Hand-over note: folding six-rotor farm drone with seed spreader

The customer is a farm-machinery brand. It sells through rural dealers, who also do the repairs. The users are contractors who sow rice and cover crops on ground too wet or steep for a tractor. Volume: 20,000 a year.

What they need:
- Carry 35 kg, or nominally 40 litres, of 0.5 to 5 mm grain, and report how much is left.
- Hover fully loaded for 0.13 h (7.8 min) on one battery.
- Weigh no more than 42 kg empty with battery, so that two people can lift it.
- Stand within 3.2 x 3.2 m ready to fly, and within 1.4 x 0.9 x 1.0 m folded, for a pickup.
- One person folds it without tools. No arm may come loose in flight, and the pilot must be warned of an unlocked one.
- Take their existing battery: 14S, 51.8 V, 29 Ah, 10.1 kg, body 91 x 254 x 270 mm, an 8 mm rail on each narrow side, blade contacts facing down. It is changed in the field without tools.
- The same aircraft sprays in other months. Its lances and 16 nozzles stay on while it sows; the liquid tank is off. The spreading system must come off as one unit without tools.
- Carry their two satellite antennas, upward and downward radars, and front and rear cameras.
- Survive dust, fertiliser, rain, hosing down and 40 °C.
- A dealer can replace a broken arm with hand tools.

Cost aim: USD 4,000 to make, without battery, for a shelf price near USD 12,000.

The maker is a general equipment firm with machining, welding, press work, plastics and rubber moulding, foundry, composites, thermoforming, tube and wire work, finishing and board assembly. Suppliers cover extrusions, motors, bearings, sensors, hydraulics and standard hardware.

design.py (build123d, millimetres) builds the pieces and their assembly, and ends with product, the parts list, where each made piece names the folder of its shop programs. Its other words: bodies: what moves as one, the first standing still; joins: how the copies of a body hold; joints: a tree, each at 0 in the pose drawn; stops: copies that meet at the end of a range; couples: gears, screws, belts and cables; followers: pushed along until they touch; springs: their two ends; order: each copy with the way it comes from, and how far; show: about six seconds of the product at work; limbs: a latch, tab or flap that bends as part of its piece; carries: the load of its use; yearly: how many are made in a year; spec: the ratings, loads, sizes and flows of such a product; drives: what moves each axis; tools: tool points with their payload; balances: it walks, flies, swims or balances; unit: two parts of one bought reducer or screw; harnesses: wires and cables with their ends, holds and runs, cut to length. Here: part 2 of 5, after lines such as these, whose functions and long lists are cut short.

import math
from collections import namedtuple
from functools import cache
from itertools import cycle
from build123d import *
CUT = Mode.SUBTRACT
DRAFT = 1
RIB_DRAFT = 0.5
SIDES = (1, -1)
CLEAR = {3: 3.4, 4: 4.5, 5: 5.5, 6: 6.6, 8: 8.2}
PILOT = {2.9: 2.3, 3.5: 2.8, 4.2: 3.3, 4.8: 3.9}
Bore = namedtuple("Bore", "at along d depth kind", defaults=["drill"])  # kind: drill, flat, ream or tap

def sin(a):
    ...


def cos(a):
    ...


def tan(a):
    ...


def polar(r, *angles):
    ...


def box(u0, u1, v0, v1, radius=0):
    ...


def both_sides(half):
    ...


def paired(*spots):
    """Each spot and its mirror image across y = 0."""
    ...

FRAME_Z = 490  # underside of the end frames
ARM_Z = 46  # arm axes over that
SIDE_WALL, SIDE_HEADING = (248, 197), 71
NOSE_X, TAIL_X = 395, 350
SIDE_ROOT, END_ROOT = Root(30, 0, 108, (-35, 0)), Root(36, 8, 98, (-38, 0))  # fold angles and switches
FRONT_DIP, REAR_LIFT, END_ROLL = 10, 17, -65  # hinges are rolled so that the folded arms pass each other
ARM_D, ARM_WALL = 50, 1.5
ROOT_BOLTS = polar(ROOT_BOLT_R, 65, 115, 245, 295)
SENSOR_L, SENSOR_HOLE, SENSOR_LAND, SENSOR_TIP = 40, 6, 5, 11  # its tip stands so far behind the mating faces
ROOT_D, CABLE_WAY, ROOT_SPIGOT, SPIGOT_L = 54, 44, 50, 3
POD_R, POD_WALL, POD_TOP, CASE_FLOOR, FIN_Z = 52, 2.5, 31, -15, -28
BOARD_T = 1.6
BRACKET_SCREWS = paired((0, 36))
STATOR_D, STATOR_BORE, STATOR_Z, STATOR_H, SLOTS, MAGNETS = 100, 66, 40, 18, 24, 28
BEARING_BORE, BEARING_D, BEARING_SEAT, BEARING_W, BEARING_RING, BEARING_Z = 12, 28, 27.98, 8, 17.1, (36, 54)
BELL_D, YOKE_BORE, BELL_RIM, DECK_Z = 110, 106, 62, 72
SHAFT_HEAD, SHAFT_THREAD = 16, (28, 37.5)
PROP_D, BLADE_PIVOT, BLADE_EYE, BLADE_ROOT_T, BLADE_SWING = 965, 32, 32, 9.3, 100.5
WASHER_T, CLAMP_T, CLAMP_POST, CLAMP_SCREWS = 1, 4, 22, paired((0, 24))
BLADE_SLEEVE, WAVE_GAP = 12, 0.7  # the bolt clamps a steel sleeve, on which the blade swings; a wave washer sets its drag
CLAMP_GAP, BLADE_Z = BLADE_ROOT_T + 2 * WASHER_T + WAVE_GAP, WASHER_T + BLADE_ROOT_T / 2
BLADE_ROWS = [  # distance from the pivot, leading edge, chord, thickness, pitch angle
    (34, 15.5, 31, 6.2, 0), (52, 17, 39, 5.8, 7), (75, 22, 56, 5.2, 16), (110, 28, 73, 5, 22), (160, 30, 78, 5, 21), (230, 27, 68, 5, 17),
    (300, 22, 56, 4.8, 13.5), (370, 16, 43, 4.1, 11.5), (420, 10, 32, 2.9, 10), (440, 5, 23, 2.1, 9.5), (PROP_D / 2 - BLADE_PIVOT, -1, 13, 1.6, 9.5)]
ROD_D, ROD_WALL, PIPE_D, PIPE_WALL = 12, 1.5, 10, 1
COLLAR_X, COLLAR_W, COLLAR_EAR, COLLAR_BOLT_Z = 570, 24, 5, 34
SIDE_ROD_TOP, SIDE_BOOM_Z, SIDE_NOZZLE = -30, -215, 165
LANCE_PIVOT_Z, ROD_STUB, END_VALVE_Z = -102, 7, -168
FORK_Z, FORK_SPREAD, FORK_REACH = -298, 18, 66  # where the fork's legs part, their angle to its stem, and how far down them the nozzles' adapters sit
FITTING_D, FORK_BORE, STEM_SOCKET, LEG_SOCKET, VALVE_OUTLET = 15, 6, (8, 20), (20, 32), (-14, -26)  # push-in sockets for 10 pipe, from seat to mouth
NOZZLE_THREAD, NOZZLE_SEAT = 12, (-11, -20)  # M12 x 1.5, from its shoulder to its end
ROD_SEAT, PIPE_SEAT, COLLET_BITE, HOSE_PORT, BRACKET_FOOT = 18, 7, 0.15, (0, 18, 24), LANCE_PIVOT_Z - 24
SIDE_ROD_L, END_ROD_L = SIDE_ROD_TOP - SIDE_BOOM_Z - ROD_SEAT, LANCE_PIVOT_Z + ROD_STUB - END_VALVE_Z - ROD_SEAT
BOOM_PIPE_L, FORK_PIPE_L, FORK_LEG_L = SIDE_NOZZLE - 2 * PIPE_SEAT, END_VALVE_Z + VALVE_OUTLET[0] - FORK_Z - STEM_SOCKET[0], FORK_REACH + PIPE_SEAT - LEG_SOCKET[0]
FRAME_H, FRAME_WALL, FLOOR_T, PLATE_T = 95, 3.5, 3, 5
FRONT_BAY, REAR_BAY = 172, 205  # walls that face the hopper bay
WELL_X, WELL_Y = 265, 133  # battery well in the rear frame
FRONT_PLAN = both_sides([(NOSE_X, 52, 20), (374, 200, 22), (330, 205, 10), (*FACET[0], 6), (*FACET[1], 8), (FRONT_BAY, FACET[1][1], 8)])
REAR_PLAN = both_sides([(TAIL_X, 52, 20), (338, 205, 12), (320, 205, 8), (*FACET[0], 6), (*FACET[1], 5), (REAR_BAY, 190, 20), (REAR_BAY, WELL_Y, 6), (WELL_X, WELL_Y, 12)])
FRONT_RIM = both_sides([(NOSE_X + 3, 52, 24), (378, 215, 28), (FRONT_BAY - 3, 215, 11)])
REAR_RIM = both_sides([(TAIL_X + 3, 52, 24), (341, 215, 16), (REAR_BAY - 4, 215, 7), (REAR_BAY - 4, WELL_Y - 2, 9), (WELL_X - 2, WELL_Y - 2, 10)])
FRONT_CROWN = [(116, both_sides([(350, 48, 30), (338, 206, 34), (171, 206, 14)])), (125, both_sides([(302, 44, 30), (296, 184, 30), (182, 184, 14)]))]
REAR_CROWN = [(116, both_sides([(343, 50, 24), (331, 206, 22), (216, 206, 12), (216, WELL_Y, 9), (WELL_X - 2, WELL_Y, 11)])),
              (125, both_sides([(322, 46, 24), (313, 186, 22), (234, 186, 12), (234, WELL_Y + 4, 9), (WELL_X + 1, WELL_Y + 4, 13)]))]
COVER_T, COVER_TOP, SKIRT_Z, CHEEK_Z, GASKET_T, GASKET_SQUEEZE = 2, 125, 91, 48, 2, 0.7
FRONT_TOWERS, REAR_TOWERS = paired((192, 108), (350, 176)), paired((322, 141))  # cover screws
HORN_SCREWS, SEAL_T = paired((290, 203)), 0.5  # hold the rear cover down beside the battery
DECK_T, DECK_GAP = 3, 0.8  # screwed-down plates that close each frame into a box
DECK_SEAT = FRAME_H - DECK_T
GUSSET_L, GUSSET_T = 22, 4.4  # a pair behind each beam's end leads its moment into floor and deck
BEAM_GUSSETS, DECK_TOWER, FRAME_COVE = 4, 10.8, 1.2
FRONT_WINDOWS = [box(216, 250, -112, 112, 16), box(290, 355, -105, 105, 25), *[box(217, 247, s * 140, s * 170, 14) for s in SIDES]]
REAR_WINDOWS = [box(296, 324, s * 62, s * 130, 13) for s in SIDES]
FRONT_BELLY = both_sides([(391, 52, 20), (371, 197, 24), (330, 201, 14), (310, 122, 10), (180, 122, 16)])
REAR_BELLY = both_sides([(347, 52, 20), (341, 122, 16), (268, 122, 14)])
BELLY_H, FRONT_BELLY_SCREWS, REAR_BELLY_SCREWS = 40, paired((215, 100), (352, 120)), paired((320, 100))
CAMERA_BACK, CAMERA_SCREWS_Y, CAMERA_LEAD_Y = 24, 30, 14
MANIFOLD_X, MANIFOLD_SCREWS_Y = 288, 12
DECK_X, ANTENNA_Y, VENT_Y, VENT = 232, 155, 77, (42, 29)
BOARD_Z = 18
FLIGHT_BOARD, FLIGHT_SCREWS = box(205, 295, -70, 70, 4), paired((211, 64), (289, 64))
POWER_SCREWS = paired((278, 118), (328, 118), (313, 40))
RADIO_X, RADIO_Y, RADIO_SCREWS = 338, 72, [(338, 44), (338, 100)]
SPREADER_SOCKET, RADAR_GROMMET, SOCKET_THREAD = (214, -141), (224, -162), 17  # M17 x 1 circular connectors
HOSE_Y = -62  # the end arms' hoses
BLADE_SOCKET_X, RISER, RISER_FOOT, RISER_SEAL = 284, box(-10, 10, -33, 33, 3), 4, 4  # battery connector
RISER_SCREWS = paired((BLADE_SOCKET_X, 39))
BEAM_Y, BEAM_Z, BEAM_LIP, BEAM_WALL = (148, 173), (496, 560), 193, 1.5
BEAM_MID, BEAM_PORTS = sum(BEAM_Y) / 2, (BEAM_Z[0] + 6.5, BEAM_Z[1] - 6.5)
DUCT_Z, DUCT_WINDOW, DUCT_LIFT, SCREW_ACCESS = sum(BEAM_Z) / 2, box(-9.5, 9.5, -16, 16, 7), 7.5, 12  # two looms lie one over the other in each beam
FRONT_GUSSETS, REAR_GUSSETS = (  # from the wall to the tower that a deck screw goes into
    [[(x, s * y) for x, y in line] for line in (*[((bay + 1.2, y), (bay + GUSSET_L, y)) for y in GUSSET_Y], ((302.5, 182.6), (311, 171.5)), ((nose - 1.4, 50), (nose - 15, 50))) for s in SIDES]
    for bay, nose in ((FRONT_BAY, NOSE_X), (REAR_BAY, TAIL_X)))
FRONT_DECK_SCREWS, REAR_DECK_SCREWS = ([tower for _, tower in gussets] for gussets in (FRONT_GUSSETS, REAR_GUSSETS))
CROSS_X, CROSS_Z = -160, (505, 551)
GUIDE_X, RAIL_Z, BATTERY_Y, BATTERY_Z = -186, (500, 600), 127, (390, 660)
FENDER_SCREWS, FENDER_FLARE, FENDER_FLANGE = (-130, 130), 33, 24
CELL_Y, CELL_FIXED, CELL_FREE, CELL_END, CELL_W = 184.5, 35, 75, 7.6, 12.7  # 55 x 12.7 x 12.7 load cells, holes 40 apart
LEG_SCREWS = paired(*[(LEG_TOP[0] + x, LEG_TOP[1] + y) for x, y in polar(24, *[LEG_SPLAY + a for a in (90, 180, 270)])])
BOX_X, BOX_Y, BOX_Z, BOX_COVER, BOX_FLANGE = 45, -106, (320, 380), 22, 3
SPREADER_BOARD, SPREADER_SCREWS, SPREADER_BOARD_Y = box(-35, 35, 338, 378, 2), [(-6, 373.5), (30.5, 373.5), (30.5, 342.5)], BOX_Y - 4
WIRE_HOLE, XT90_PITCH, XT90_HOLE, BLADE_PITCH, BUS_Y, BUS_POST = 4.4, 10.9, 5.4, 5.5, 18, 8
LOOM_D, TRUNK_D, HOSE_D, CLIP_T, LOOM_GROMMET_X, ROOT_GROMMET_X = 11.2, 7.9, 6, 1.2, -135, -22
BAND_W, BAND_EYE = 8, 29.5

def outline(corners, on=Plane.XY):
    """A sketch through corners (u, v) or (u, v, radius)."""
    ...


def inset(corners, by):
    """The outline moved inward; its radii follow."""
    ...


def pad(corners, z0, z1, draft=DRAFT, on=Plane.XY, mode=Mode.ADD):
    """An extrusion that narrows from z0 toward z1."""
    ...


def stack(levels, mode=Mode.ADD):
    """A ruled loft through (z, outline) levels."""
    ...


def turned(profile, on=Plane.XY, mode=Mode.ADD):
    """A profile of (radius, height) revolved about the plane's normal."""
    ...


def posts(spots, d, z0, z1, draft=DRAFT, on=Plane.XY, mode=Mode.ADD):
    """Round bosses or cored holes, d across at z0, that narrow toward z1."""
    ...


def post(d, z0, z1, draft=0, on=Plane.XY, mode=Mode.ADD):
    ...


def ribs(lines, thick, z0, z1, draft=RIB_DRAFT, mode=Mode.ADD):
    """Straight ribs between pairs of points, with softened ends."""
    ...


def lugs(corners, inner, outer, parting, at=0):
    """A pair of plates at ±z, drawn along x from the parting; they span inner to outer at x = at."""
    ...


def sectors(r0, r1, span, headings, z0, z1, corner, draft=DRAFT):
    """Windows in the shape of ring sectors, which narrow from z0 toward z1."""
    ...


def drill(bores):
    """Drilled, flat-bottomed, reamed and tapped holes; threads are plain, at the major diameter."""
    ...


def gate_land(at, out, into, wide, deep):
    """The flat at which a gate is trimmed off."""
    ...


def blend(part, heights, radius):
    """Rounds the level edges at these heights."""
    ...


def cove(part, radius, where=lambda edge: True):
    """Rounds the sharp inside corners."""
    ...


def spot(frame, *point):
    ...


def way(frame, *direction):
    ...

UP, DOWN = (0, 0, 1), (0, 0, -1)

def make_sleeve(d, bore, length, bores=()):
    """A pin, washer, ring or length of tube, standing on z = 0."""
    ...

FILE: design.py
def make_stator():
    """Bought wound: the laminated star with a coil on each tooth."""
    with BuildPart() as stator:
        with BuildSketch():
            Circle(STATOR_D / 2)
            Circle(STATOR_D / 2 - 1.5, mode=CUT)
            with PolarLocations(STATOR_D / 2, SLOTS, 180 / SLOTS):
                Rectangle(6, 2.5, mode=CUT)
            Circle(STATOR_BORE / 2 + 4)
            Circle(STATOR_BORE / 2 + 0.03, mode=CUT)
            with PolarLocations(42.5, SLOTS):
                Rectangle(13, 4)
        extrude(amount=STATOR_H)
        coil = pad(box(-4.2, 4.2, -3, STATOR_H + 3, 3), 37.5, 47.5, 0, Plane.YZ, Mode.PRIVATE)
        with PolarLocations(0, SLOTS):
            add(coil)
    return stator.part


def make_magnet_ring():
    with BuildPart() as ring:
        turned(box(YOKE_BORE / 2 + 0.03, BELL_D / 2, STATOR_Z - 1, BELL_RIM))
        with BuildSketch(Plane.XY.offset(STATOR_Z)):
            with PolarLocations(STATOR_D / 2 + 2, MAGNETS):
                Rectangle(3, 9.5)
        extrude(amount=STATOR_H)
    return ring.part


BELL_BOSS_Z, BELL_SPIGOT, SHAFT_PRESS = 63.5, 3, 0.03
BELL_GATE = ((BELL_D / 2 + 0.2, 0, BELL_RIM), (1, 0, 0), UP, 9, 2)
BELL_BORES = [*[Bore((s * BLADE_PIVOT, 0, DECK_Z), DOWN, 8, 11, "tap") for s in SIDES], *[Bore((x, y, DECK_Z), DOWN, 4, 10, "tap") for x, y in CLAMP_SCREWS]]


def make_motor_bell(machined=True):
    under, spigot, foot = DECK_Z - 3.5, YOKE_BORE / 2, BELL_RIM - BELL_SPIGOT
    bore = (BEARING_BORE - SHAFT_PRESS) / 2
    seat = [(spigot, BELL_RIM), (spigot, foot + 0.5), (spigot - 0.5, foot)] if machined else [(spigot + 0.5, BELL_RIM), (spigot + 0.3, foot)]
    hole = [(bore, BELL_RIM), (bore, DECK_Z)] if machined else [(bore - 0.4, BELL_RIM), (bore - 0.9, DECK_Z)]
    with BuildPart() as bell:
        turned([*hole, (BELL_D / 2 - 7, DECK_Z, 3), (BELL_D / 2 - 0.2, BELL_RIM + 4, 2), (BELL_D / 2, BELL_RIM), *seat, (spigot - 2, foot), (spigot - 2.3, BELL_RIM + 3, 1),
                (BELL_D / 2 - 8.5, under, 1), (11, under, 1), (10.7, BELL_RIM + 1), (8.5, BELL_RIM + 1), (8.3, BELL_RIM)])
        gate_land(*BELL_GATE)
        posts([(s * BLADE_PIVOT, 0) for s in SIDES], 16, under + 1, BELL_BOSS_Z, 3)
        posts(CLAMP_SCREWS, 9, under + 1, BELL_BOSS_Z, 3)
        ribs([polar(9, a) + polar(spigot - 1.5, a) for a in (0, 90, 180, 270)], 3, under + 0.2, BELL_BOSS_Z + 1, 3)
        sectors(24, 45, 34, (48, 132, 228, 312), under - 0.1, DECK_Z, 3, 4)  # cooling air
        if machined:
            drill(BELL_BORES)
        else:
            posts([(s * BLADE_PIVOT, 0) for s in SIDES], 6.2, BELL_BOSS_Z, DECK_Z, 3, mode=CUT)
    return bell.part


def make_motor_shaft():
    r, (tip, shoulder) = BEARING_BORE / 2, SHAFT_THREAD
    with BuildPart() as shaft:
        turned([(0, tip), (4.4, tip), (5, tip + 0.6), (5, shoulder), (r, shoulder + 1), (r, DECK_Z), (SHAFT_HEAD / 2, DECK_Z), (SHAFT_HEAD / 2, DECK_Z + 3.5, 0.5), (0, DECK_Z + 3.5)])
    return shaft.part


CLAMP_GATE = ((0, 37.8, CLAMP_GAP), (0, 1, 0), UP, 7, 1.4)


def make_blade_clamp():
    """Bridges both blade roots. Its hollow post centres on the shaft's head and stops the folding blades."""
    half, reach, top = CLAMP_POST / 2, CLAMP_SCREWS[0][1] + CLAMP_POST / 2, CLAMP_GAP + CLAMP_T
    with BuildPart() as clamp:
        pad([(BLADE_PIVOT + 22, 0, 14), (0, reach + 6, 13), (-BLADE_PIVOT - 22, 0, 14), (0, -reach - 6, 13)], CLAMP_GAP, top, 10)
        gate_land(*CLAMP_GATE)
        pad(box(-half, half, -reach, reach, half - 0.1), CLAMP_GAP, 0, 1.5)
        pad(box(-8.3, 8.3, -18, 18, 5), 0, CLAMP_GAP + 1, 3, mode=CUT)
        posts(CLAMP_SCREWS, 9, 0, CLAMP_GAP, 3, mode=CUT)
        posts(CLAMP_SCREWS, CLEAR[4], top, CLAMP_GAP, -3, mode=CUT)
        posts([(s * BLADE_PIVOT, 0) for s in SIDES], CLEAR[8], top, CLAMP_GAP, -3, mode=CUT)
    return clamp.part


def blade_point(row, hand, along, lift):
    """A point of a blade section: along runs from the leading edge (0) to the trailing edge (1), lift from the lower face (-1) to the upper (1)."""
    x, lead, chord, thick, pitch = row
    land = max(0.9, thick - 4.2)
    shape = math.sqrt(along) * (1 - along) / 0.385 if pitch else 4 * along * (1 - along)
    y = lead - along * chord
    z = y * tan(pitch) + 0.007 * pitch * chord * along * (1 - along) + lift * (land + (thick - land) * shape) / 2
    return Vector(x, hand * y, z)


BLADE_STATIONS = (0, 0.1, 0.3, 0.55, 0.8, 1)


def make_blade(hand):
    """Origin in the middle of the eye. hand 1 turns anticlockwise, seen from above."""
    half, neck = BLADE_EYE / 2, BLADE_ROWS[0][0] + 0.5
    root = [(-half, -half, half - 0.1), (neck, -half - 0.1, 1), (neck, half + 0.1, 1), (-half, half, half - 0.1)]
    spokes = [polar(7.5, a) + polar(half - 1, a) for a in (90, 150, 210, 270)] + [((6.5, s * 4), (neck - 1, s * 6)) for s in SIDES]
    sections = []
    for row in BLADE_ROWS:
        upper, lower = ([blade_point(row, hand, t, lift) for t in BLADE_STATIONS] for lift in SIDES)
        curves = [Edge.make_spline(points, parameters=list(BLADE_STATIONS)) for points in (upper, lower)]
        sections.append(Face(Wire([curves[0], Edge.make_line(upper[-1], lower[-1]), curves[1], Edge.make_line(lower[0], upper[0])])))
    with BuildPart() as blade:
        for s in SIDES:
            pad(root, 0, s * BLADE_ROOT_T / 2)
            pad(inset(root, 2.8), s * BLADE_ROOT_T / 2, s * 2, mode=CUT)  # the root is cored from both faces
            post(BLADE_SLEEVE + 8, s, s * BLADE_ROOT_T / 2, DRAFT)
            ribs(spokes, 2.4, s, s * BLADE_ROOT_T / 2, DRAFT)
        loft(sections)
        post(BLADE_SLEEVE + 0.2, -BLADE_ROOT_T, BLADE_ROOT_T, mode=CUT)
    return blade.part


def make_left_blade():
    return make_blade(1)


def make_right_blade():
    return make_blade(-1)


# ---------------------------------------------------------------- spray lances

COLLAR_BORES = [Bore((0, COLLAR_EAR, COLLAR_BOLT_Z), (0, -1, 0), CLEAR[4], 2 * COLLAR_EAR + 1)]
COLLAR_MOUTH = SIDE_ROD_TOP - 24


def make_lance_collar(machined=True):
    """A slit collar on the arm, with a socket for the rod."""
    with BuildPart() as collar:
        for s in SIDES:
            post(ARM_D + 7, 0, s * COLLAR_W / 2, DRAFT, Plane.YZ)
            pad(box(-COLLAR_EAR, COLLAR_EAR, 20, COLLAR_BOLT_Z + 6, 1.5), 0, s * 8, RIB_DRAFT, Plane.YZ)
        post(ROD_D + 7, -ARM_D / 2, COLLAR_MOUTH)
        for s in SIDES:
            post(ARM_D, 0, s * COLLAR_W / 2, -DRAFT, Plane.YZ, CUT)
            pad(box(-1.2, 1.2, 20, COLLAR_BOLT_Z + 8), s * COLLAR_W / 2, 0, RIB_DRAFT, Plane.YZ, CUT)
        post(ROD_D + 0.1, SIDE_ROD_TOP, COLLAR_MOUTH, -RIB_DRAFT, mode=CUT)
        if machined:
            drill(COLLAR_BORES)
    return collar.part


BRACKET_T, BRACKET_BAR = 3, (-12, -15)
CHEEK, WEB_MID = ROD_D / 2 + BRACKET_T, (ROD_D + BRACKET_T) / 2
BRACKET_BORES = [*[Bore((x, y, FIN_Z), DOWN, CLEAR[4], 5) for x, y in BRACKET_SCREWS], Bore((0, CHEEK, LANCE_PIVOT_Z), (0, -1, 0), 4.1, 2 * CHEEK + 1)]


def make_lance_bracket(machined=True):
    """A fork under the end pods: the rod hangs against its web, and folds inboard against the cross bar."""
    web, foot, bar = ROD_D / 2, BRACKET_FOOT, LANCE_PIVOT_Z + ROD_D / 2
    with BuildPart() as cheeks:
        lugs([(-23.5, FIN_Z - 1), (-17, bar - 6, 6), (-6, foot + 2, 4), (CHEEK + 2, foot + 2), (23.5, FIN_Z - 1)], web, CHEEK, WEB_MID)
    with BuildPart() as bracket:
        add(cheeks.part.rotate(Axis.X, 90))
        for end in (-26, 26):
            pad(box(-43, 43, FIN_Z - BRACKET_T - 0.1, FIN_Z, 1), WEB_MID, end, RIB_DRAFT, Plane.YZ)
        pad([(-39, FIN_Z - 1), (-CHEEK - 2, bar), (-CHEEK - 2, foot), (CHEEK + 2, foot), (CHEEK + 2, bar), (39, FIN_Z - 1)], web, CHEEK, 0, Plane.YZ)
        cove(bracket.part, BRACKET_T / 2, lambda edge: edge.length > 5)
        pad(both_sides([(27, 12), (WEB_MID, 41.5), (-6, 41), (-27, 12)]), foot - 1, FIN_Z + 1, 0, mode=Mode.INTERSECT)  # crops the flange's corners
        pad(box(-web, web, LANCE_PIVOT_Z - 9, LANCE_PIVOT_Z + 11), web - 2, CHEEK + 2, 0, Plane.YZ, CUT)
        pad(box(-web - 1, web + 1, bar, bar + BRACKET_T), *BRACKET_BAR, 0, Plane.YZ)
        if machined:
            drill(BRACKET_BORES)
    return bracket.part


END_ROD_BORES = [Bore((0, ROD_D / 2, END_ROD_L - ROD_STUB), (0, -1, 0), 4.2, ROD_D + 1)]


def make_side_rod():
    return make_sleeve(ROD_D, ROD_D - 2 * ROD_WALL, SIDE_ROD_L)


def make_end_rod():
    return make_sleeve(ROD_D, ROD_D - 2 * ROD_WALL, END_ROD_L, END_ROD_BORES)


def make_boom_pipe():
    return make_sleeve(PIPE_D, PIPE_D - 2 * PIPE_WALL, BOOM_PIPE_L)


def make_fork_pipe():
    return make_sleeve(PIPE_D, PIPE_D - 2 * PIPE_WALL, FORK_PIPE_L)


def make_fork_leg():
    return make_sleeve(PIPE_D, PIPE_D - 2 * PIPE_WALL, FORK_LEG_L)


FORK_BRANCHES = [Rot(0, s * FORK_SPREAD, 0) for s in SIDES]  # each leg runs down its -z


def make_fork_junction():
    """Parts the stem's flow between the legs of an inverted V; origin where their axes meet."""
    ports, r = [(Plane.XY, STEM_SOCKET), *((Plane(branch * Rot(180, 0, 0)), LEG_SOCKET) for branch in FORK_BRANCHES)], FITTING_D / 2
    with BuildPart() as junction:
        turned([(0, -7), (r + 1, -7), (r + 0.5, 4), (r, 6), (r, STEM_SOCKET[1], 1), (0, STEM_SOCKET[1])])
        for port, (_, mouth) in ports[1:]:
            turned([(0, 1), (r - 1.5, 1), (r, 10, 6), (r, mouth, 1), (0, mouth)], port)
        post(FORK_BORE + 3, -4, 2, mode=CUT)
        for port, (seat, mouth) in ports:
            post(FORK_BORE, 1.5, seat, on=port, mode=CUT)
            post(PIPE_D - COLLET_BITE, seat, mouth, on=port, mode=CUT)
    return junction.part


def valve_head():
    """A valve's chamber, with the socket for its rod and the port for its hose."""
    turned([(0, -11), (12, -11, 2), (12, ROD_SEAT, 2), (9, ROD_SEAT), (9, 33), *[((ROD_D - COLLET_BITE) / 2, z) for z in (33, ROD_SEAT)], (0, ROD_SEAT)])
    posts([HOSE_PORT[:2]], 11, 0, HOSE_PORT[2], 0)
    pad(box(-4, 4, 8, HOSE_PORT[1]), 1, 10, 0)


def make_boom_valve():
    with BuildPart() as valve:
        valve_head()
        post(16, -17, 17, on=Plane.YZ)
        for s in SIDES:
            post(PIPE_D - COLLET_BITE, s * PIPE_SEAT, s * 18, on=Plane.YZ, mode=CUT)
        post(NOZZLE_THREAD, *NOZZLE_SEAT)
    return valve.part


def make_fork_valve():
    """Its barrel lies along the arm, with the diaphragm under one fluted cap and the strainer under the other."""
    with BuildPart() as valve:
        valve_head()
        post(FITTING_D, 0, VALVE_OUTLET[1])
        for s in SIDES:
            turned([(0, 0), (10, 0), (10, s * 14), (15, s * 14), (15, s * 29, 2), (0, s * 29)], Plane.YZ)
            posts(polar(16, *range(15, 360, 30)), 4, s * 17, s * 29, 0, Plane.YZ, CUT)
        post(PIPE_D - COLLET_BITE, *VALVE_OUTLET, mode=CUT)
    return valve.part


def make_nozzle_holder():
    with BuildPart() as holder:
        turned([(0, -20), (6, -20), (6, -11), (9.5, -11), (9.5, 11, 3), (0, 11)])
        post(16, -17, 0, on=Plane.YZ)
        post(PIPE_D - COLLET_BITE, -PIPE_SEAT, -18, on=Plane.YZ, mode=CUT)
    return holder.part


def make_nozzle_adapter():
    r, socket, (shoulder, end) = FITTING_D / 2, (PIPE_D - COLLET_BITE) / 2, NOZZLE_SEAT
    with BuildPart() as adapter:
        turned([(FORK_BORE / 2, end), (NOZZLE_THREAD / 2, end), (NOZZLE_THREAD / 2, shoulder), (r, shoulder), (r, 5, 1), (socket, 5), (socket, -PIPE_SEAT), (FORK_BORE / 2, -PIPE_SEAT)])
    return adapter.part


def make_nozzle():
    with BuildPart() as nozzle:
        turned([(0, -30), (4, -30), (4.5, -25), (10, -25, 2), (10, -11), (0, -11)])
        pad(box(-16, 16, -1.5, 1.5, 1), -12, -23, 0)
        post(12, -11, -21, mode=CUT)
        post(1.2, -21, -30, mode=CUT)
    return nozzle.part


# ---------------------------------------------------------------- body


def wall_frame(x, y, heading):
    """On a frame's drafted wall, x outward."""
    return Pos(x, y, ARM_Z) * Rot(0, 0, heading) * Rot(0, DRAFT, 0)


def end_walls(nose, roll):
    """Where an end frame carries its three roots: left, right, middle."""
    x, y = SIDE_WALL
    return [(wall_frame(x, y, SIDE_HEADING), roll), (wall_frame(x, -y, -SIDE_HEADING), 180 - roll), (wall_frame(nose, 0, 0), END_ROLL)]


def bay_wall(bay, z):
    """The x of a bay wall's outer face at a height over the floor."""
    return bay - (z - FRAME_Z - ARM_Z) * tan(DRAFT)


def duct_mouths(bay):
    """On a bay wall's inner face, in the middle of each beam: y is up, z points into the frame."""
    return [wall_frame(bay, s * BEAM_MID, 180) * Pos(-FRAME_WALL, 0, DUCT_Z - FRAME_Z - ARM_Z) * Rot(0, 0, 180) * Plane.YZ.location for s in SIDES]


def access_holes(plan):
    """In the end wall, in line with the beam screws; z points outward."""
    (x0, y0, _), (x1, y1, _) = plan[:2]
    slope = (x0 - x1) / (y1 - y0)
    return [wall_frame(x0 - slope * (BEAM_MID - y0), s * BEAM_MID, s * math.degrees(math.atan(slope))) * Pos(0, 0, z - FRAME_Z - ARM_Z) * Plane.YZ.location for s in SIDES for z in BEAM_PORTS]


def frame_bores(plan, nose, roll, bay):
    bores = [Bore(spot(at, 0, 0, 0), way(at, *DOWN), SCREW_ACCESS, 4, "flat") for at in access_holes(plan)]
    for (wall, turn), root in zip(end_walls(nose, roll), (SIDE_ROOT, SIDE_ROOT, END_ROOT)):
        at = wall * Rot(turn, 0, 0)
        bores += [Bore(spot(at, 0, y, z), way(at, -1, 0, 0), d, 5) for (y, z), d in [*[(p, CLEAR[5]) for p in ROOT_BOLTS], (root.sensor, SENSOR_HOLE)]]
        bores.append(Bore(spot(at, 0, 0, 0), way(at, -1, 0, 0), ROOT_SPIGOT, 4, "flat"))
    return bores + [Bore((bay_wall(bay, z), s * BEAM_MID, z - FRAME_Z), (1, 0, 0), CLEAR[6], 4, "flat") for s in SIDES for z in BEAM_PORTS]


DECK_PILOT = 15
CELL_LEAD_HOLES = [at * Pos(0, 42, 0) for at in duct_mouths(FRONT_BAY)]
FRONT_BORES = [*frame_bores(FRONT_PLAN, NOSE_X, -FRONT_DIP, FRONT_BAY), *[Bore((x, y, DECK_SEAT), DOWN, PILOT[4.8], DECK_PILOT) for x, y in FRONT_DECK_SCREWS],
               *[Bore(spot(at, 0, 0, -FRAME_WALL), way(at, *UP), 10, 4, "flat") for at in CELL_LEAD_HOLES]]
REAR_BORES = [*frame_bores(REAR_PLAN, TAIL_X, REAR_LIFT, REAR_BAY), *[Bore((x, y, DECK_SEAT), DOWN, PILOT[4.8], DECK_PILOT) for x, y in REAR_DECK_SCREWS]]


def tub(plan, wall, z0, z1, mode=Mode.ADD):
    return stack([(z, inset(plan, wall + (ARM_Z - z) * tan(DRAFT))) for z in (z0, z1)], mode)


def beam_seats(bay, gussets):
    """A cradle and a cable window for each beam, and the towers that the deck is screwed to."""
    deck_screws = [tower for _, tower in gussets]
    ribs(gussets[BEAM_GUSSETS:], GUSSET_T, FLOOR_T - 1, DECK_SEAT)
    posts(deck_screws[BEAM_GUSSETS:], DECK_TOWER, DECK_SEAT, FLOOR_T - 1, -RIB_DRAFT)
    posts(deck_screws, 6.2, DECK_SEAT - DECK_PILOT - 3.5, 0, -RIB_DRAFT, mode=CUT)
    posts(deck_screws, 3, DECK_SEAT, DECK_SEAT - DECK_PILOT, RIB_DRAFT, mode=CUT)
    half, foot = (BEAM_Y[1] - BEAM_Y[0]) / 2 + 0.2, BEAM_Z[0] - DUCT_Z - 0.2
    cradle = [(-half - 3, 26, 1), (-half - 3, foot - 3, 3), (half + 3, foot - 3, 3), (half + 3, 26, 1), (half, 26), (half, foot), (-half, foot), (-half, 26)]
    for mouth in duct_mouths(bay):
        pad(cradle, 1 - FRAME_WALL, -FRAME_WALL - 4, DRAFT, Plane(mouth))
        pad(DUCT_WINDOW, 0.1, -FRAME_WALL - 0.1, -2, Plane(mouth), CUT)


def frame_walls(plan, rim, gussets):
    """Floor, walls and the gussets behind the beams. They carry the flight loads, so every corner between them is rounded."""
    with BuildPart() as walls:
        tub(plan, 0, 0, FRAME_H - 1)
        pad(rim, FRAME_H, FRAME_H - FLOOR_T)
        tub(plan, FRAME_WALL, FLOOR_T, FRAME_H + 1, CUT)
        for (x0, y), (x1, _) in gussets[:BEAM_GUSSETS]:
            pad(box(x0, x1, y - GUSSET_T / 2, y + GUSSET_T / 2), FLOOR_T - 1, DECK_SEAT, RIB_DRAFT)
            posts([(x1, y)], DECK_TOWER, DECK_SEAT, FLOOR_T - 1, -RIB_DRAFT)
        cove(walls.part, FRAME_COVE, lambda edge: (edge @ 0.5).Z < DECK_SEAT - 1)
    return walls.part


def frame_shell(walls, nose, towers, belly_screws, floor_ribs):
    add(walls)
    ribs([line for a, b in floor_ribs for line in ((a, b), ((a[0], -a[1]), (b[0], -b[1])))], 2.2, FLOOR_T - 1, FLOOR_T + 9)
    posts(towers, 14, DECK_SEAT, FLOOR_T - 1, -DRAFT)
    posts(towers, 8.6, DECK_SEAT - FLOOR_T, 0, -DRAFT, mode=CUT)
    posts(towers, 4, DECK_SEAT, DECK_SEAT - FLOOR_T, mode=CUT)
    from_below = belly_screws + paired((MANIFOLD_X, MANIFOLD_SCREWS_Y))
    posts(from_below, 7.6, FLOOR_T - 1, 13.5)
    posts(from_below, PILOT[3.5], 0, 11.5, 0, mode=CUT)
    posts(LEG_SCREWS, CLEAR[5], FLOOR_T, 0, mode=CUT)
    posts(paired((nose - CAMERA_BACK, CAMERA_SCREWS_Y)), CLEAR[3], FLOOR_T, 0, mode=CUT)
    posts([(nose - CAMERA_BACK + 10, CAMERA_LEAD_Y)], 9, FLOOR_T, 0, mode=CUT)


def screw_bosses(spots, z0, z1, screw=2.9, on=Plane.XY, deep=9, draft=-RIB_DRAFT):
    """Bosses from z0 that take a tapping screw at z1."""
    posts(spots, 2.2 * screw, z1, z0, draft, on)
    posts(spots, PILOT[screw], z1, z1 + math.copysign(deep, z0 - z1), 0, on, CUT)


def make_front_frame(machined=True):
    grid = [((174, 42), (392, 42)), ((174, 82), (306, 82)), ((232, 0.5), (232, 128)), ((268, 0.5), (268, 128)), ((174, 126), (306, 126))]
    with BuildPart() as frame:
        frame_shell(frame_walls(FRONT_PLAN, FRONT_RIM, FRONT_GUSSETS), NOSE_X, FRONT_TOWERS, FRONT_BELLY_SCREWS, grid)
        ribs([((306, -150), (306, 150))], 3, FLOOR_T - 1, 26)
        beam_seats(FRONT_BAY, FRONT_GUSSETS)
        screw_bosses(FLIGHT_SCREWS + RADIO_SCREWS, FLOOR_T - 1, BOARD_Z, deep=13)
        posts([SPREADER_SOCKET], SOCKET_THREAD + 0.4, FLOOR_T, 0, mode=CUT)
        posts([RADAR_GROMMET], 10, FLOOR_T, 0, 0, mode=CUT)
        if machined:
            drill(FRONT_BORES)
    return frame.part


def make_rear_frame(machined=True):
    grid = [((WELL_X + 2, 50), (TAIL_X - 2, 50)), ((WELL_X + 2, 85), (TAIL_X - 5, 85)), ((WELL_X, 128), (TAIL_X - 8, 128)), ((300, 0.5), (300, 150))]
    with BuildPart() as frame:
        frame_shell(frame_walls(REAR_PLAN, REAR_RIM, REAR_GUSSETS), TAIL_X, REAR_TOWERS, REAR_BELLY_SCREWS, grid)
        beam_seats(REAR_BAY, REAR_GUSSETS)
        screw_bosses(RISER_SCREWS, FLOOR_T - 1, BOARD_Z, 4.2, deep=13)
        screw_bosses(POWER_SCREWS, FLOOR_T - 1, BOARD_Z, deep=13)
        ribs([[(WELL_X + x, s * 100) for x in (1.5, 6.5)] for s in SIDES], 3.4, FLOOR_T - 1, DECK_SEAT)  # ledges for the deck
        screw_bosses(HORN_SCREWS, FRAME_H - 10.5, FRAME_H, 3.5, deep=8.5, draft=RIB_DRAFT)
        if machined:
            drill(REAR_BORES)
    return frame.part


DECK_INSET, DECK_HOLE = FRAME_WALL + DECK_GAP - (DECK_SEAT - ARM_Z) * tan(DRAFT), 4.9
RISER_NOTCH = [(WELL_X, 33.5 - DECK_INSET, 6), (BLADE_SOCKET_X + 10.5 - DECK_INSET, 33.5 - DECK_INSET, 0.1)]  # steadies the battery connector
FRONT_DECK, REAR_DECK = inset(FRONT_PLAN, DECK_INSET), inset(both_sides([c for c in REAR_PLAN if c[1] > 0] + RISER_NOTCH), DECK_INSET)
FRONT_DECK_HOLES, REAR_DECK_HOLES = FRONT_TOWERS + FRONT_DECK_SCREWS, REAR_TOWERS + REAR_DECK_SCREWS


def make_deck(plan, windows, holes):
    """The frame's upper flange: through its screws it takes the thrust of the arms' roots and of the beams' gussets."""
    with BuildPart() as deck:
        pad(plan, 0, DECK_T, 0)
        for window in windows:
            pad(window, 0, DECK_T, 0, mode=CUT)
        posts(holes, DECK_HOLE, 0, DECK_T, 0, mode=CUT)
    return deck.part


def make_front_deck():
    return make_deck(FRONT_DECK, FRONT_WINDOWS, FRONT_DECK_HOLES)


def make_rear_deck():
    return make_deck(REAR_DECK, REAR_WINDOWS, REAR_DECK_HOLES)


def cover_body(rim, crown, wall, bottom):
    """The cover's outer form, or with a wall the room inside it."""
    edge = -COVER_T - 0.3
    levels = [(bottom, inset(rim, edge + wall - (102 - bottom) * tan(1.5))), (102 - 0.6 * wall, inset(rim, edge + wall)),
              (crown[0][0] - 0.8 * wall, inset(crown[0][1], 0.8 * wall)), (crown[1][0] - wall, inset(crown[1][1], 0.6 * wall))]
    with BuildPart() as body:
        stack(levels)
    return body.part


def cover_shell(rim, crown, towers, cheek):
    with BuildPart() as lip:
        pad(inset(rim, 2.2), FRAME_H + GASKET_T - GASKET_SQUEEZE, COVER_TOP, -RIB_DRAFT)
        pad(inset(rim, 3.6), FRAME_H, COVER_TOP, RIB_DRAFT, mode=CUT)
        add(cover_body(rim, crown, COVER_T / 2, CHEEK_Z), mode=Mode.INTERSECT)
    add(cover_body(rim, crown, 0, CHEEK_Z))
    add(cover_body(rim, crown, COVER_T, CHEEK_Z - 1), mode=CUT)
    for arch in cover_arches(cheek):
        add(arch, mode=CUT)
    add(lip.part)


def cover_arches(cheek):
    """The skirt is cut away over the arm roots and along the bay; a cheek stays at each outer corner."""
    return [pad([(100, CHEEK_Z - 5), (cheek + 22, CHEEK_Z - 5), (cheek, SKIRT_Z, 10), (100, SKIRT_Z)], -300, 300, 0, Plane.XZ, Mode.PRIVATE),
            pad([(-72, CHEEK_Z - 5), (72, CHEEK_Z - 5), (50, SKIRT_Z + 3, 10), (-50, SKIRT_Z + 3, 10)], 330, 450, 0, Plane.YZ, Mode.PRIVATE)]


def cover_bosses(rim, crown, towers):
    with BuildPart() as bosses:
        screw_bosses(towers, COVER_TOP, FRAME_H, 3.5, deep=COVER_TOP - FRAME_H)
        add(cover_body(rim, crown, COVER_T / 2, CHEEK_Z), mode=Mode.INTERSECT)
    add(bosses.part)


FRONT_CHEEK, REAR_CHEEK = 312, 310
DECK_STUDS = [(DECK_X, ANTENNA_Y), (DECK_X, -ANTENNA_Y), (DECK_X, 0)]

def nose_ridge(wall):
    rows = [(275, COVER_TOP + 2.5, 20), (304, COVER_TOP + 2.5, 20), (351, 119, 22), (392, 103, 24)]
    return loft([outline([(-w - 9 + wall, z - 9 - 1.2 * wall), (w + 9 - wall, z - 9 - 1.2 * wall), (w - wall / 2, z - wall), (-w + wall / 2, z - wall)], Plane.YZ.offset(x + wall * (x < 280)))
                 for x, z, w in rows], ruled=True, mode=Mode.PRIVATE)


def make_front_cover():
    with BuildPart() as cover:
        cover_shell(FRONT_RIM, FRONT_CROWN, FRONT_TOWERS, FRONT_CHEEK)
        add(nose_ridge(0) - cover_body(FRONT_RIM, FRONT_CROWN, COVER_T / 2, CHEEK_Z))
        add(nose_ridge(COVER_T) & pad(box(270, 385, -40, 40), 99, 140, 0, mode=Mode.PRIVATE), mode=CUT)
        cover_bosses(FRONT_RIM, FRONT_CROWN, FRONT_TOWERS)
        posts(DECK_STUDS, 16.4, COVER_TOP + 0.1, COVER_TOP - COVER_T - 0.1, mode=CUT)
        for s in SIDES:
            pad(box(DECK_X - VENT[0] + 4, DECK_X + VENT[0] - 4, s * VENT_Y - VENT[1] + 4, s * VENT_Y + VENT[1] - 4, 3), COVER_TOP + 0.1, COVER_TOP - COVER_T - 0.1, mode=CUT)
    return cover.part


def make_rear_cover():
    with BuildPart() as wells:
        posts(HORN_SCREWS, 10.8, FRAME_H, COVER_TOP, -DRAFT)
        add(cover_body(REAR_RIM, REAR_CROWN, COVER_T / 2, CHEEK_Z), mode=Mode.INTERSECT)
    with BuildPart() as cover:
        cover_shell(REAR_RIM, REAR_CROWN, REAR_TOWERS, REAR_CHEEK)
        cover_bosses(REAR_RIM, REAR_CROWN, REAR_TOWERS)
        add(wells.part)
        posts(HORN_SCREWS, 7.4, FRAME_H + COVER_T, COVER_TOP, -DRAFT, mode=CUT)
        posts(HORN_SCREWS, 3.8, FRAME_H, FRAME_H + COVER_T, mode=CUT)
        pad(inset(RISER, -0.5), 0.1, -COVER_T - 0.1, on=Plane(Pos(BLADE_SOCKET_X, 0, COVER_TOP)), mode=CUT)
    return cover.part


def make_socket_seal():
    """A collar on the rear cover that sheds water off the battery connector"""
    with BuildPart() as seal:
        stack([(0, inset(RISER, -RISER_SEAL)), (1.5, inset(RISER, 0.05 - RISER_SEAL)), (RISER_SEAL, inset(RISER, -1))])
        pad(inset(RISER, 0.4), 0, RISER_SEAL, 2, mode=CUT)  # stretched on
    return seal.part


def make_gasket(outer, inner, thick):
    with BuildPart() as gasket:
        pad(outer, 0, thick, 0)
        pad(inner, 0, thick, 0, mode=CUT)
    return gasket.part


FRONT_GASKET, REAR_GASKET = [(inset(rim, 0.5), inset(rim, 5.5)) for rim in (FRONT_RIM, REAR_RIM)]


def make_front_gasket():
    return make_gasket(*FRONT_GASKET, GASKET_T)


def make_rear_gasket():
    return make_gasket(*REAR_GASKET, GASKET_T)


def make_vent_grille():
    length, width = VENT
    with BuildPart() as grille:
        pad(box(-length, length, -width, width, 6), 0, 2, 2)
        pad(box(4.2 - length, length - 4.2, 4.2 - width, width - 4.2, 3), 0, -COVER_T)
        pad(box(6 - length, length - 6, 6 - width, width - 6, 1.5), -COVER_T, 0, mode=CUT)
        ribs([((x, 9 - width), (x, width - 9)) for x in range(-30, 31, 6)], 2.8, 2, 0, DRAFT, CUT)
    return grille.part


def belly_body(plan, wall, top=0):
    return stack([(-BELLY_H + wall, inset(plan, 9 + 0.4 * wall)), (-BELLY_H + 7 + 0.4 * wall, inset(plan, 2 + wall)), (top, inset(plan, wall))], Mode.PRIVATE)


def belly_notches(nose):
    """For the camera and for the hoses."""
    return [pad([(-45, 1), (-43, -30, 6), (43, -30, 6), (45, 1)], nose - 16, nose + 5, 0, Plane.YZ, Mode.PRIVATE),
            pad([(HOSE_Y - 7, 1), (HOSE_Y - 6, -16, 5), (HOSE_Y + 6, -16, 5), (HOSE_Y + 7, 1)], nose - 16, nose + 5, 0, Plane.YZ, Mode.PRIVATE),
            pad([(MANIFOLD_X - 12, 1), (MANIFOLD_X - 11, -22, 5), (MANIFOLD_X + 11, -22, 5), (MANIFOLD_X + 12, 1)], -130, 130, 0, Plane.XZ, Mode.PRIVATE)]


def make_belly(plan, nose, screws):
    with BuildPart() as belly:
        add(belly_body(plan, 0))
        add(belly_body(plan, COVER_T, 0.1), mode=CUT)
        posts(screws, 12.4, 0, 1 - BELLY_H, -DRAFT)
        posts(screws, 8.6, -COVER_T, -BELLY_H, -DRAFT, mode=CUT)
        cove(belly.part, 0.8)
        posts(screws, 4, 0, -COVER_T, mode=CUT)
        add(belly_notches(nose), mode=CUT)
    return belly.part


def make_front_belly():
    return make_belly(FRONT_BELLY, NOSE_X, FRONT_BELLY_SCREWS)


def make_rear_belly():
    return make_belly(REAR_BELLY, TAIL_X, REAR_BELLY_SCREWS)


def beam_section(side):
    """Outline and voids of the extrusion: a cable duct, walled off from the screws above and below it, and a lip for the load cells."""
    (y0, y1), (z0, z1), w, m, web = BEAM_Y, BEAM_Z, BEAM_WALL, BEAM_MID, 12
    outer = [(y0, z0), (y1, z0), (y1, z1 - 3), (BEAM_LIP, z1 - 3), (BEAM_LIP, z1), (y0, z1)]
    cells = [box(*across, *up) for across in ((y0 + w, m - 4.5), (m + 4.5, y1 - w)) for up in ((z0 + w, z0 + web), (z1 - web, z1 - w))]
    return [[(side * c[0], c[1]) for c in points] for points in (outer, box(y0 + w, y1 - w, z0 + web + w, z1 - web - w), *cells)]


def beam_bores(side):
    across = lambda x, z, d, deep: Bore((x, side * BEAM_Y[1], z), (0, -side, 0), d, deep)
    return [*[Bore((s * bay_wall(bay, z), side * BEAM_MID, z), (-s, 0, 0), 6, 15.5, "tap") for s, bay in ((1, FRONT_BAY), (-1, REAR_BAY)) for z in BEAM_PORTS],
            *[across(x, z, CLEAR[4], 26) for x in (CROSS_X, GUIDE_X) for z in CROSS_Z], *[across(x, CROSS_Z[0], PILOT[3.5], 3) for x in FENDER_SCREWS],
            *[Bore((s * x, side * CELL_Y, BEAM_Z[1]), DOWN, d, 4) for s in SIDES for x, d in ((CELL_FIXED, CLEAR[5]), (CELL_FREE, 11.5))]]


def make_beam(side):
    outer, *voids = beam_section(side)
    with BuildPart() as beam:
        pad(outer, -REAR_BAY - 5, FRONT_BAY + 5, 0, Plane.YZ)
        for void in voids:
            pad(void, -REAR_BAY - 5, FRONT_BAY + 5, 0, Plane.YZ, CUT)
        posts([(side * BEAM_MID, z) for z in BEAM_PORTS], 5, -REAR_BAY - 5, FRONT_BAY + 5, 0, Plane.YZ, CUT)
        pad([(s * bay_wall(bay, z), z) for s, bay, z in ((-1, REAR_BAY, 480), (1, FRONT_BAY, 480), (1, FRONT_BAY, 580), (-1, REAR_BAY, 580))], -250, 250, 0, Plane.XZ, Mode.INTERSECT)
        drill(beam_bores(side))
    return beam.part


def make_left_beam():
    return make_beam(1)


def make_right_beam():
    return make_beam(-1)


BEAM_PLATE, BEAM_PLATE_T = box(-11, 11, -8, 8, 3), 3


def make_beam_plate():
    """Spreads a beam screw's pull from gusset to gusset."""
    with BuildPart() as plate:
        pad(BEAM_PLATE, 0, BEAM_PLATE_T, 0)
        post(CLEAR[6], 0, BEAM_PLATE_T, mode=CUT)
    return plate.part


DUCT_GROMMET = (-6, 2)


def make_duct_grommet(lower):
    """Seals a beam's cable window and grips its two looms. The knife cut that lets each in is not drawn"""
    with BuildPart() as grommet:
        pad(inset(DUCT_WINDOW, -1.3), 0, DUCT_GROMMET[1])
        pad(inset(DUCT_WINDOW, -0.5), 0, DUCT_GROMMET[0])
        for y, d in ((DUCT_LIFT, LOOM_D), (-DUCT_LIFT, lower)):
            posts([(0, y)], d, *DUCT_GROMMET, 0, mode=CUT)
    return grommet.part


def make_left_duct_grommet():
    return make_duct_grommet(LOOM_D)


def make_right_duct_grommet():
    return make_duct_grommet(TRUNK_D)


CROSS_HALF = (CROSS_Z[1] - CROSS_Z[0]) / 2
CROSS_SECTION = [(u * x, u * z) for u in SIDES for x, z in ((4, -CROSS_HALF - 4), (4, 4 - CROSS_HALF), (1.2, 7 - CROSS_HALF), (1.2, CROSS_HALF - 7), (4, CROSS_HALF - 4), (4, CROSS_HALF + 4))]
CROSS_BORES = [Bore((0, s * BEAM_Y[0], u * CROSS_HALF), (0, -s, 0), 4, 13, "tap") for s in SIDES for u in SIDES]


def make_cross_member():
    with BuildPart() as member:
        pad(CROSS_SECTION, -BEAM_Y[0], BEAM_Y[0], 0, Plane.XZ)
        posts(paired((0, CROSS_HALF)), 3.3, -BEAM_Y[0], BEAM_Y[0], 0, Plane.XZ, CUT)
        drill(CROSS_BORES)
    return member.part


RAIL_H, GUIDE_PLAY, DETENT, DETENT_SLOPE = 8, 0.3, 2, 35


def make_battery_guide():
    """Lies on a beam's inner face: y is the height, z points to the battery. The tongue's nose holds the battery's rail down, and cams aside when the handle is pulled with 60 N over the weight."""
    flank, top = BEAM_Y[0] - BATTERY_Y, RAIL_Z[1]
    rail = flank - RAIL_H
    nose = top + DETENT / tan(DETENT_SLOPE)
    with BuildPart() as guide:
        pad(box(-10, 10, BEAM_Z[0], top + 28, 2), 0, 3)
        pad([(-9.2, 560), (-9.2, RAIL_Z[0] - 3, 1), (9.2, RAIL_Z[0] - 3, 1), (9.2, 560), (7.6, 560), (6.2, 555), (6.2, RAIL_Z[0] + 0.1), (-6.2, RAIL_Z[0] + 0.1), (-6.2, 555), (-7.6, 560)],
            2, flank - GUIDE_PLAY, RIB_DRAFT)
        pad([(552, flank), (561, flank - 3), (561, flank)], -10, 10, 0, Plane.YZ, CUT)  # lead-in
        stack([(2, box(-1.3, 1.3, top - (rail - 2) / tan(DETENT_SLOPE), top + 27)), (rail + DETENT, box(-1.1, 1.1, nose, nose + 1.5))])
        cove(guide.part, 1.2, lambda edge: (edge @ 0.5).Y > top - 20)
        posts([(0, z) for z in CROSS_Z], CLEAR[4], 3, 0, mode=CUT)
    return guide.part


KEEPER_BORES = [Bore((0, BEAM_Y[1], z), (0, 1, 0), CLEAR[4], 5) for z in CROSS_Z]
KEEPER_T, KEEPER_Z = 4, 487
KEEPER_NOSE, FOLDED_SLOPE = [(280, 490), (298, 477, 2), (297, 493.5)], 9  # the nose's face slopes as the folded tube does


def make_arm_keeper(machined=True):
    """The finger under which a folded front arm is stowed. Its nose springs over the tube and keeps the arm from swinging out."""
    y = BEAM_Y[1]
    with BuildPart() as keeper:
        for s in SIDES:
            pad([(y, KEEPER_Z, 3), (272, KEEPER_Z, 60), (300, 493, 1), (299.5, 496.5, 1), (272, 490.5, 56), (y + KEEPER_T, 490.5, 1), (y + KEEPER_T, 556.5, 1), (y, 556.5)], 0, s * 11, RIB_DRAFT, Plane.YZ)
            pad([(y + 2, 489), (275, 489), (296, 495), (235, 499, 150), (y + 2, 499.5)], 0, s * 2, DRAFT, Plane.YZ)
        cove(keeper.part, 1.5)
        for s in SIDES:
            pad(KEEPER_NOSE, 0, s * 2, FOLDED_SLOPE, Plane.YZ)
        cove(keeper.part, 1, lambda edge: (edge @ 0.5).Y > KEEPER_NOSE[0][0] and (edge @ 0.5).Z < KEEPER_NOSE[-1][1])
        if machined:
            drill(KEEPER_BORES)
    return keeper.part


FENDER_KNEE = Plane((0, BEAM_Y[1], BEAM_Z[0]), (1, 0, 0), (0, cos(FENDER_FLARE), sin(FENDER_FLARE)))
FENDER_BORES = [Bore(tuple(FENDER_KNEE.to_local_coords(Vector(x, BEAM_Y[1] + COVER_T, CROSS_Z[0]))), (0, -sin(FENDER_FLARE), -cos(FENDER_FLARE)), 4, 3) for x in FENDER_SCREWS]


def make_fender(machined=True):
    """Keeps flung seed off the blades. It lies flat here, y running down from the knee under its flange."""
    plan = [(-168, 0, 0), (168, 0, 0), (168, 30, 14), (238, 52, 20), (246, 198, 14), (0, 140, 700), (-246, 198, 14), (-238, 52, 20), (-168, 30, 14)]
    up, out = Vector(-cos(FENDER_FLARE), sin(FENDER_FLARE)), Vector(sin(FENDER_FLARE), cos(FENDER_FLARE))
    with BuildPart() as fender:
        pad(plan, COVER_T, 0)
        pad([tuple(p)[:2] for p in (Vector(), up * FENDER_FLANGE, up * FENDER_FLANGE + out * COVER_T, Vector(COVER_T * tan(FENDER_FLARE / 2), COVER_T), Vector(2, 0.5))], -148, 148, 0, Plane.YZ)
        ribs([((x * 0.7, 12), (x, 136 + abs(x) * 0.2)) for x in range(-200, 201, 80)], 1.4, 1, COVER_T + 5, DRAFT)
        if machined:
            drill(FENDER_BORES)
    return fender.part


# ---------------------------------------------------------------- bought modules


def make_battery():
    (z0, z1), front, back = BATTERY_Z, -168, 6 - WELL_X
    seat = FRAME_Z + COVER_TOP
    with BuildPart() as battery:
        pad(box(back, front, -BATTERY_Y, BATTERY_Y, 12), z0, z1, 0)
        blend(battery.part, [z0, z1], 8)
        pad([(back + 10, -85), (back + 10, 85), (-302, 52, 8), (-302, -52, 8)], seat, z1 - 6, 4)  # nose with the blade contacts
        for play, deep in ((1, 20), (RISER_SEAL + 1, RISER_SEAL + 0.5)):  # its blades float in the pocket, so that the guides alone place it
            pad(inset(RISER, -play), 0, deep, 0, Plane(Pos(-BLADE_SOCKET_X, 0, seat)), CUT)
        pad(box(GUIDE_X - 6, GUIDE_X + 6, -BATTERY_Y - RAIL_H, BATTERY_Y + RAIL_H, 1), *RAIL_Z, 0)
        pad([(-84, z1 - 2), (-68, z1 + 38, 14), (68, z1 + 38, 14), (84, z1 - 2), (66, z1 - 2), (56, z1 + 24, 8), (-56, z1 + 24, 8), (-66, z1 - 2)], -226, -202, 0, Plane.YZ)  # handle
        ribs([((x, s * 92), (x, s * 116)) for x in range(back + 16, front - 10, 12) for s in SIDES] + [((x, -84), (x, 84)) for x in (back + 16, front - 15)], 5, z1 - 1, z1 + 2, 10)
        posts([(-278, 0)], 16, z1 - 7, z1 - 4, 15)  # power button
        posts([(-278, y) for y in (-40, -32, -24, -16)], 4, z1 - 6, z1 - 7, 0, mode=CUT)
        for x in (front, back):
            ribs([((x, y - 14), (x, y + 14)) for y in (-75, -25, 25, 75)], 6, z0 + 25, FRAME_Z + 80, 0, CUT)
    return battery.part


def make_blade_socket():
    with BuildPart() as socket:
        pad(RISER, 0, top := COVER_TOP + 18 - BOARD_Z - BOARD_T, 0)
        chamfer(socket.edges().group_by(Axis.Z)[-1], 1.5)
        pad(box(-6, 6, -44.5, 44.5, 4), 0, RISER_FOOT, 0)
        posts([(0, y) for _, y in RISER_SCREWS], CLEAR[4], 0, RISER_FOOT, 0, mode=CUT)
        ribs([[(x, BLADE_PITCH * (k - 4.5)) for x in (-7, 7)] for k in range(10)], 2, top, top - 14, 0, CUT)
    return socket.part


def deck_stud():
    post(16, 0, -12)


def make_rtk_antenna():
    with BuildPart() as antenna:
        turned([(0, 0), (22, 0), (21, 8), (17, 11), (15, 46, 5), (0, 46)])
        deck_stud()
    return antenna.part


def make_upward_radar():
    with BuildPart() as radar:
        pad(box(-34, 34, -36, 36, 12), 0, 13, 15)
        blend(radar.part, [13], 3)
        deck_stud()
    return radar.part


def make_camera():
    """Camera between two searchlights; origin between its screws, on the frame's underside."""
    face = Plane.YZ.offset(CAMERA_BACK - 4)
    with BuildPart() as camera:
        pad(box(-42, 42, -29, 0, 6), -12, CAMERA_BACK - 4, 0, Plane.YZ)
        posts([(0, -17)], 18, 0, 3, 20, face)
        posts([(0, -17)], 10, 3, 1.5, 30, face, CUT)
        posts([(s * 27, -17) for s in SIDES], 19, 0, -4, 40, face, CUT)
        posts(paired((0, CAMERA_SCREWS_Y)), 3, 0, -8, 0, mode=CUT)
    return camera.part


def make_radio():
    ears = [(x - RADIO_X, y - RADIO_Y) for x, y in RADIO_SCREWS]
    with BuildPart() as radio:
        pad(box(-24, 24, -23, 23, 3), 0, 14, 0)
        pad(box(-5, 5, -33, 33, 3), 0, BOARD_T, 0)
        ribs([((x, -20), (x, 20)) for x in range(-20, 21, 5)], 1.6, 13, 19, 0)
        posts(ears, 3.2, 0, BOARD_T, 0, mode=CUT)
    return radio.part


def make_manifold():
    with BuildPart() as manifold:
        pad(box(-12, 12, -22, 22, 3), 0, -20, 0)
        posts([(s * 6, -12) for s in SIDES], 11, -30, 30, 0, Plane.XZ)
        posts(paired((0, MANIFOLD_SCREWS_Y)), 4, 0, -3, 0, mode=CUT)
        posts(paired((0, MANIFOLD_SCREWS_Y)), 8, -3, -20, 0, mode=CUT)
    return manifold.part


SOCKET_MOUTH, PLUG_END = 14, 52


def make_panel_socket():
    """Its live contacts are sockets; z points to the plug."""
    r = SOCKET_THREAD / 2
    with BuildPart() as socket:
        turned([(0, -12), (r, -12), (r, 0), (11, 0), (11, 4), (r, 4), (r, SOCKET_MOUTH), (6.5, SOCKET_MOUTH), (6.5, 5), (0, 5)])
    return socket.part


def make_board_socket():
    """Stands on the spreader's board and is nutted from outside; its contacts are pins."""
    foot, r = BOX_Y - SPREADER_BOARD_Y + BOARD_T - BOX_COVER, SOCKET_THREAD / 2
    with BuildPart() as socket:
        turned([(0, foot), (7, foot), (7, -5), (10.5, -5), (10.5, -COVER_T), (r, -COVER_T), (r, SOCKET_MOUTH), (6.5, SOCKET_MOUTH), (6.5, 5), (0, 5)])
    return socket.part


def make_socket_nut():
    with BuildPart() as nut:
        turned(box(SOCKET_THREAD / 2, 12, 0, 5))
        posts(polar(12, 0, 90, 180, 270), 3, 0, 5, 0, mode=CUT)
    return nut.part


def make_plug():
    r = SOCKET_THREAD / 2
    with BuildPart() as plug:
        turned([(0, 6), (6.4, 6), (6.4, SOCKET_MOUTH), (r, SOCKET_MOUTH), (r, 6), (11, 6), (11, 22, 1), (9.5, 22), (9.5, 33, 1), (7.5, 33), (7, PLUG_END, 1), (0, PLUG_END)])
    return plug.part


def make_grommet(wall):
    with BuildPart() as grommet:
        turned([(2.6, -2), (4.6, -2), (6, 0), (5, 0), (5, wall), (7, wall), (7, wall + 1.5), (2.6, wall + 1.5)])
    return grommet.part


def make_blanking_plug():
    r = SCREW_ACCESS / 2
    with BuildPart() as plug:
        turned([(0, 1.2), (r + 1.5, 1.2), (r + 2, 0), (r, 0), (r, -FRAME_WALL), (r + 0.8, -FRAME_WALL), (r - 0.5, -FRAME_WALL - 2), (0, -FRAME_WALL - 2)])
    return plug.part


def make_blind_rivet(grip):
    """As set: its three legs fold back under the plastic."""
    with BuildPart() as rivet:
        turned([(0, 1), (2.5, 1), (4, 0.4), (4, 0), (2, 0), (2, -grip), (4, -grip), (4, -grip - 1.5), (2, -grip - 1.5), (2, -grip - 5), (0, -grip - 5)])
    return rivet.part


def make_thumb_nut():
    """DIN 466."""
    with BuildPart() as nut:
        turned([(2.5, 0), (5, 0), (5, 6.5), (10, 6.5), (10, 11.5), (2.5, 11.5)])
    return nut.part


def make_o_ring(bore, cord):
    with BuildPart() as ring:
        Torus((bore + cord) / 2, cord / 2)
    return ring.part


def make_saddle(d):
    """Self-adhesive clip; origin under its base, what it holds runs along x."""
    with BuildPart() as saddle:
        pad(box(-9, 9, -9, 9, 2), 0, CLIP_T - 0.2, 0)
        posts([(0, d / 2 + CLIP_T)], d + 2 * CLIP_T - 0.2, -4, 4, 0, Plane.YZ)
        posts([(0, d / 2 + CLIP_T)], d, -4, 4, 0, Plane.YZ, CUT)
    return saddle.part


def make_hose_band():
    """A rubber band round the arm, with an eye for the hose on its +x side."""
    with BuildPart() as band:
        for s in SIDES:
            post(ARM_D + 3, 0, s * BAND_W / 2, DRAFT)
            pad(box(ARM_D / 2 - 5, BAND_EYE + 4.6, -4.8, 4.8, 3.6), 0, s * BAND_W / 2)
        for s in SIDES:
            post(ARM_D - 1.4, 0, s * BAND_W / 2, -0.6, mode=CUT)  # stretched on
            posts([(BAND_EYE, 0)], HOSE_D, 0, s * BAND_W / 2, -DRAFT, mode=CUT)
    return band.part
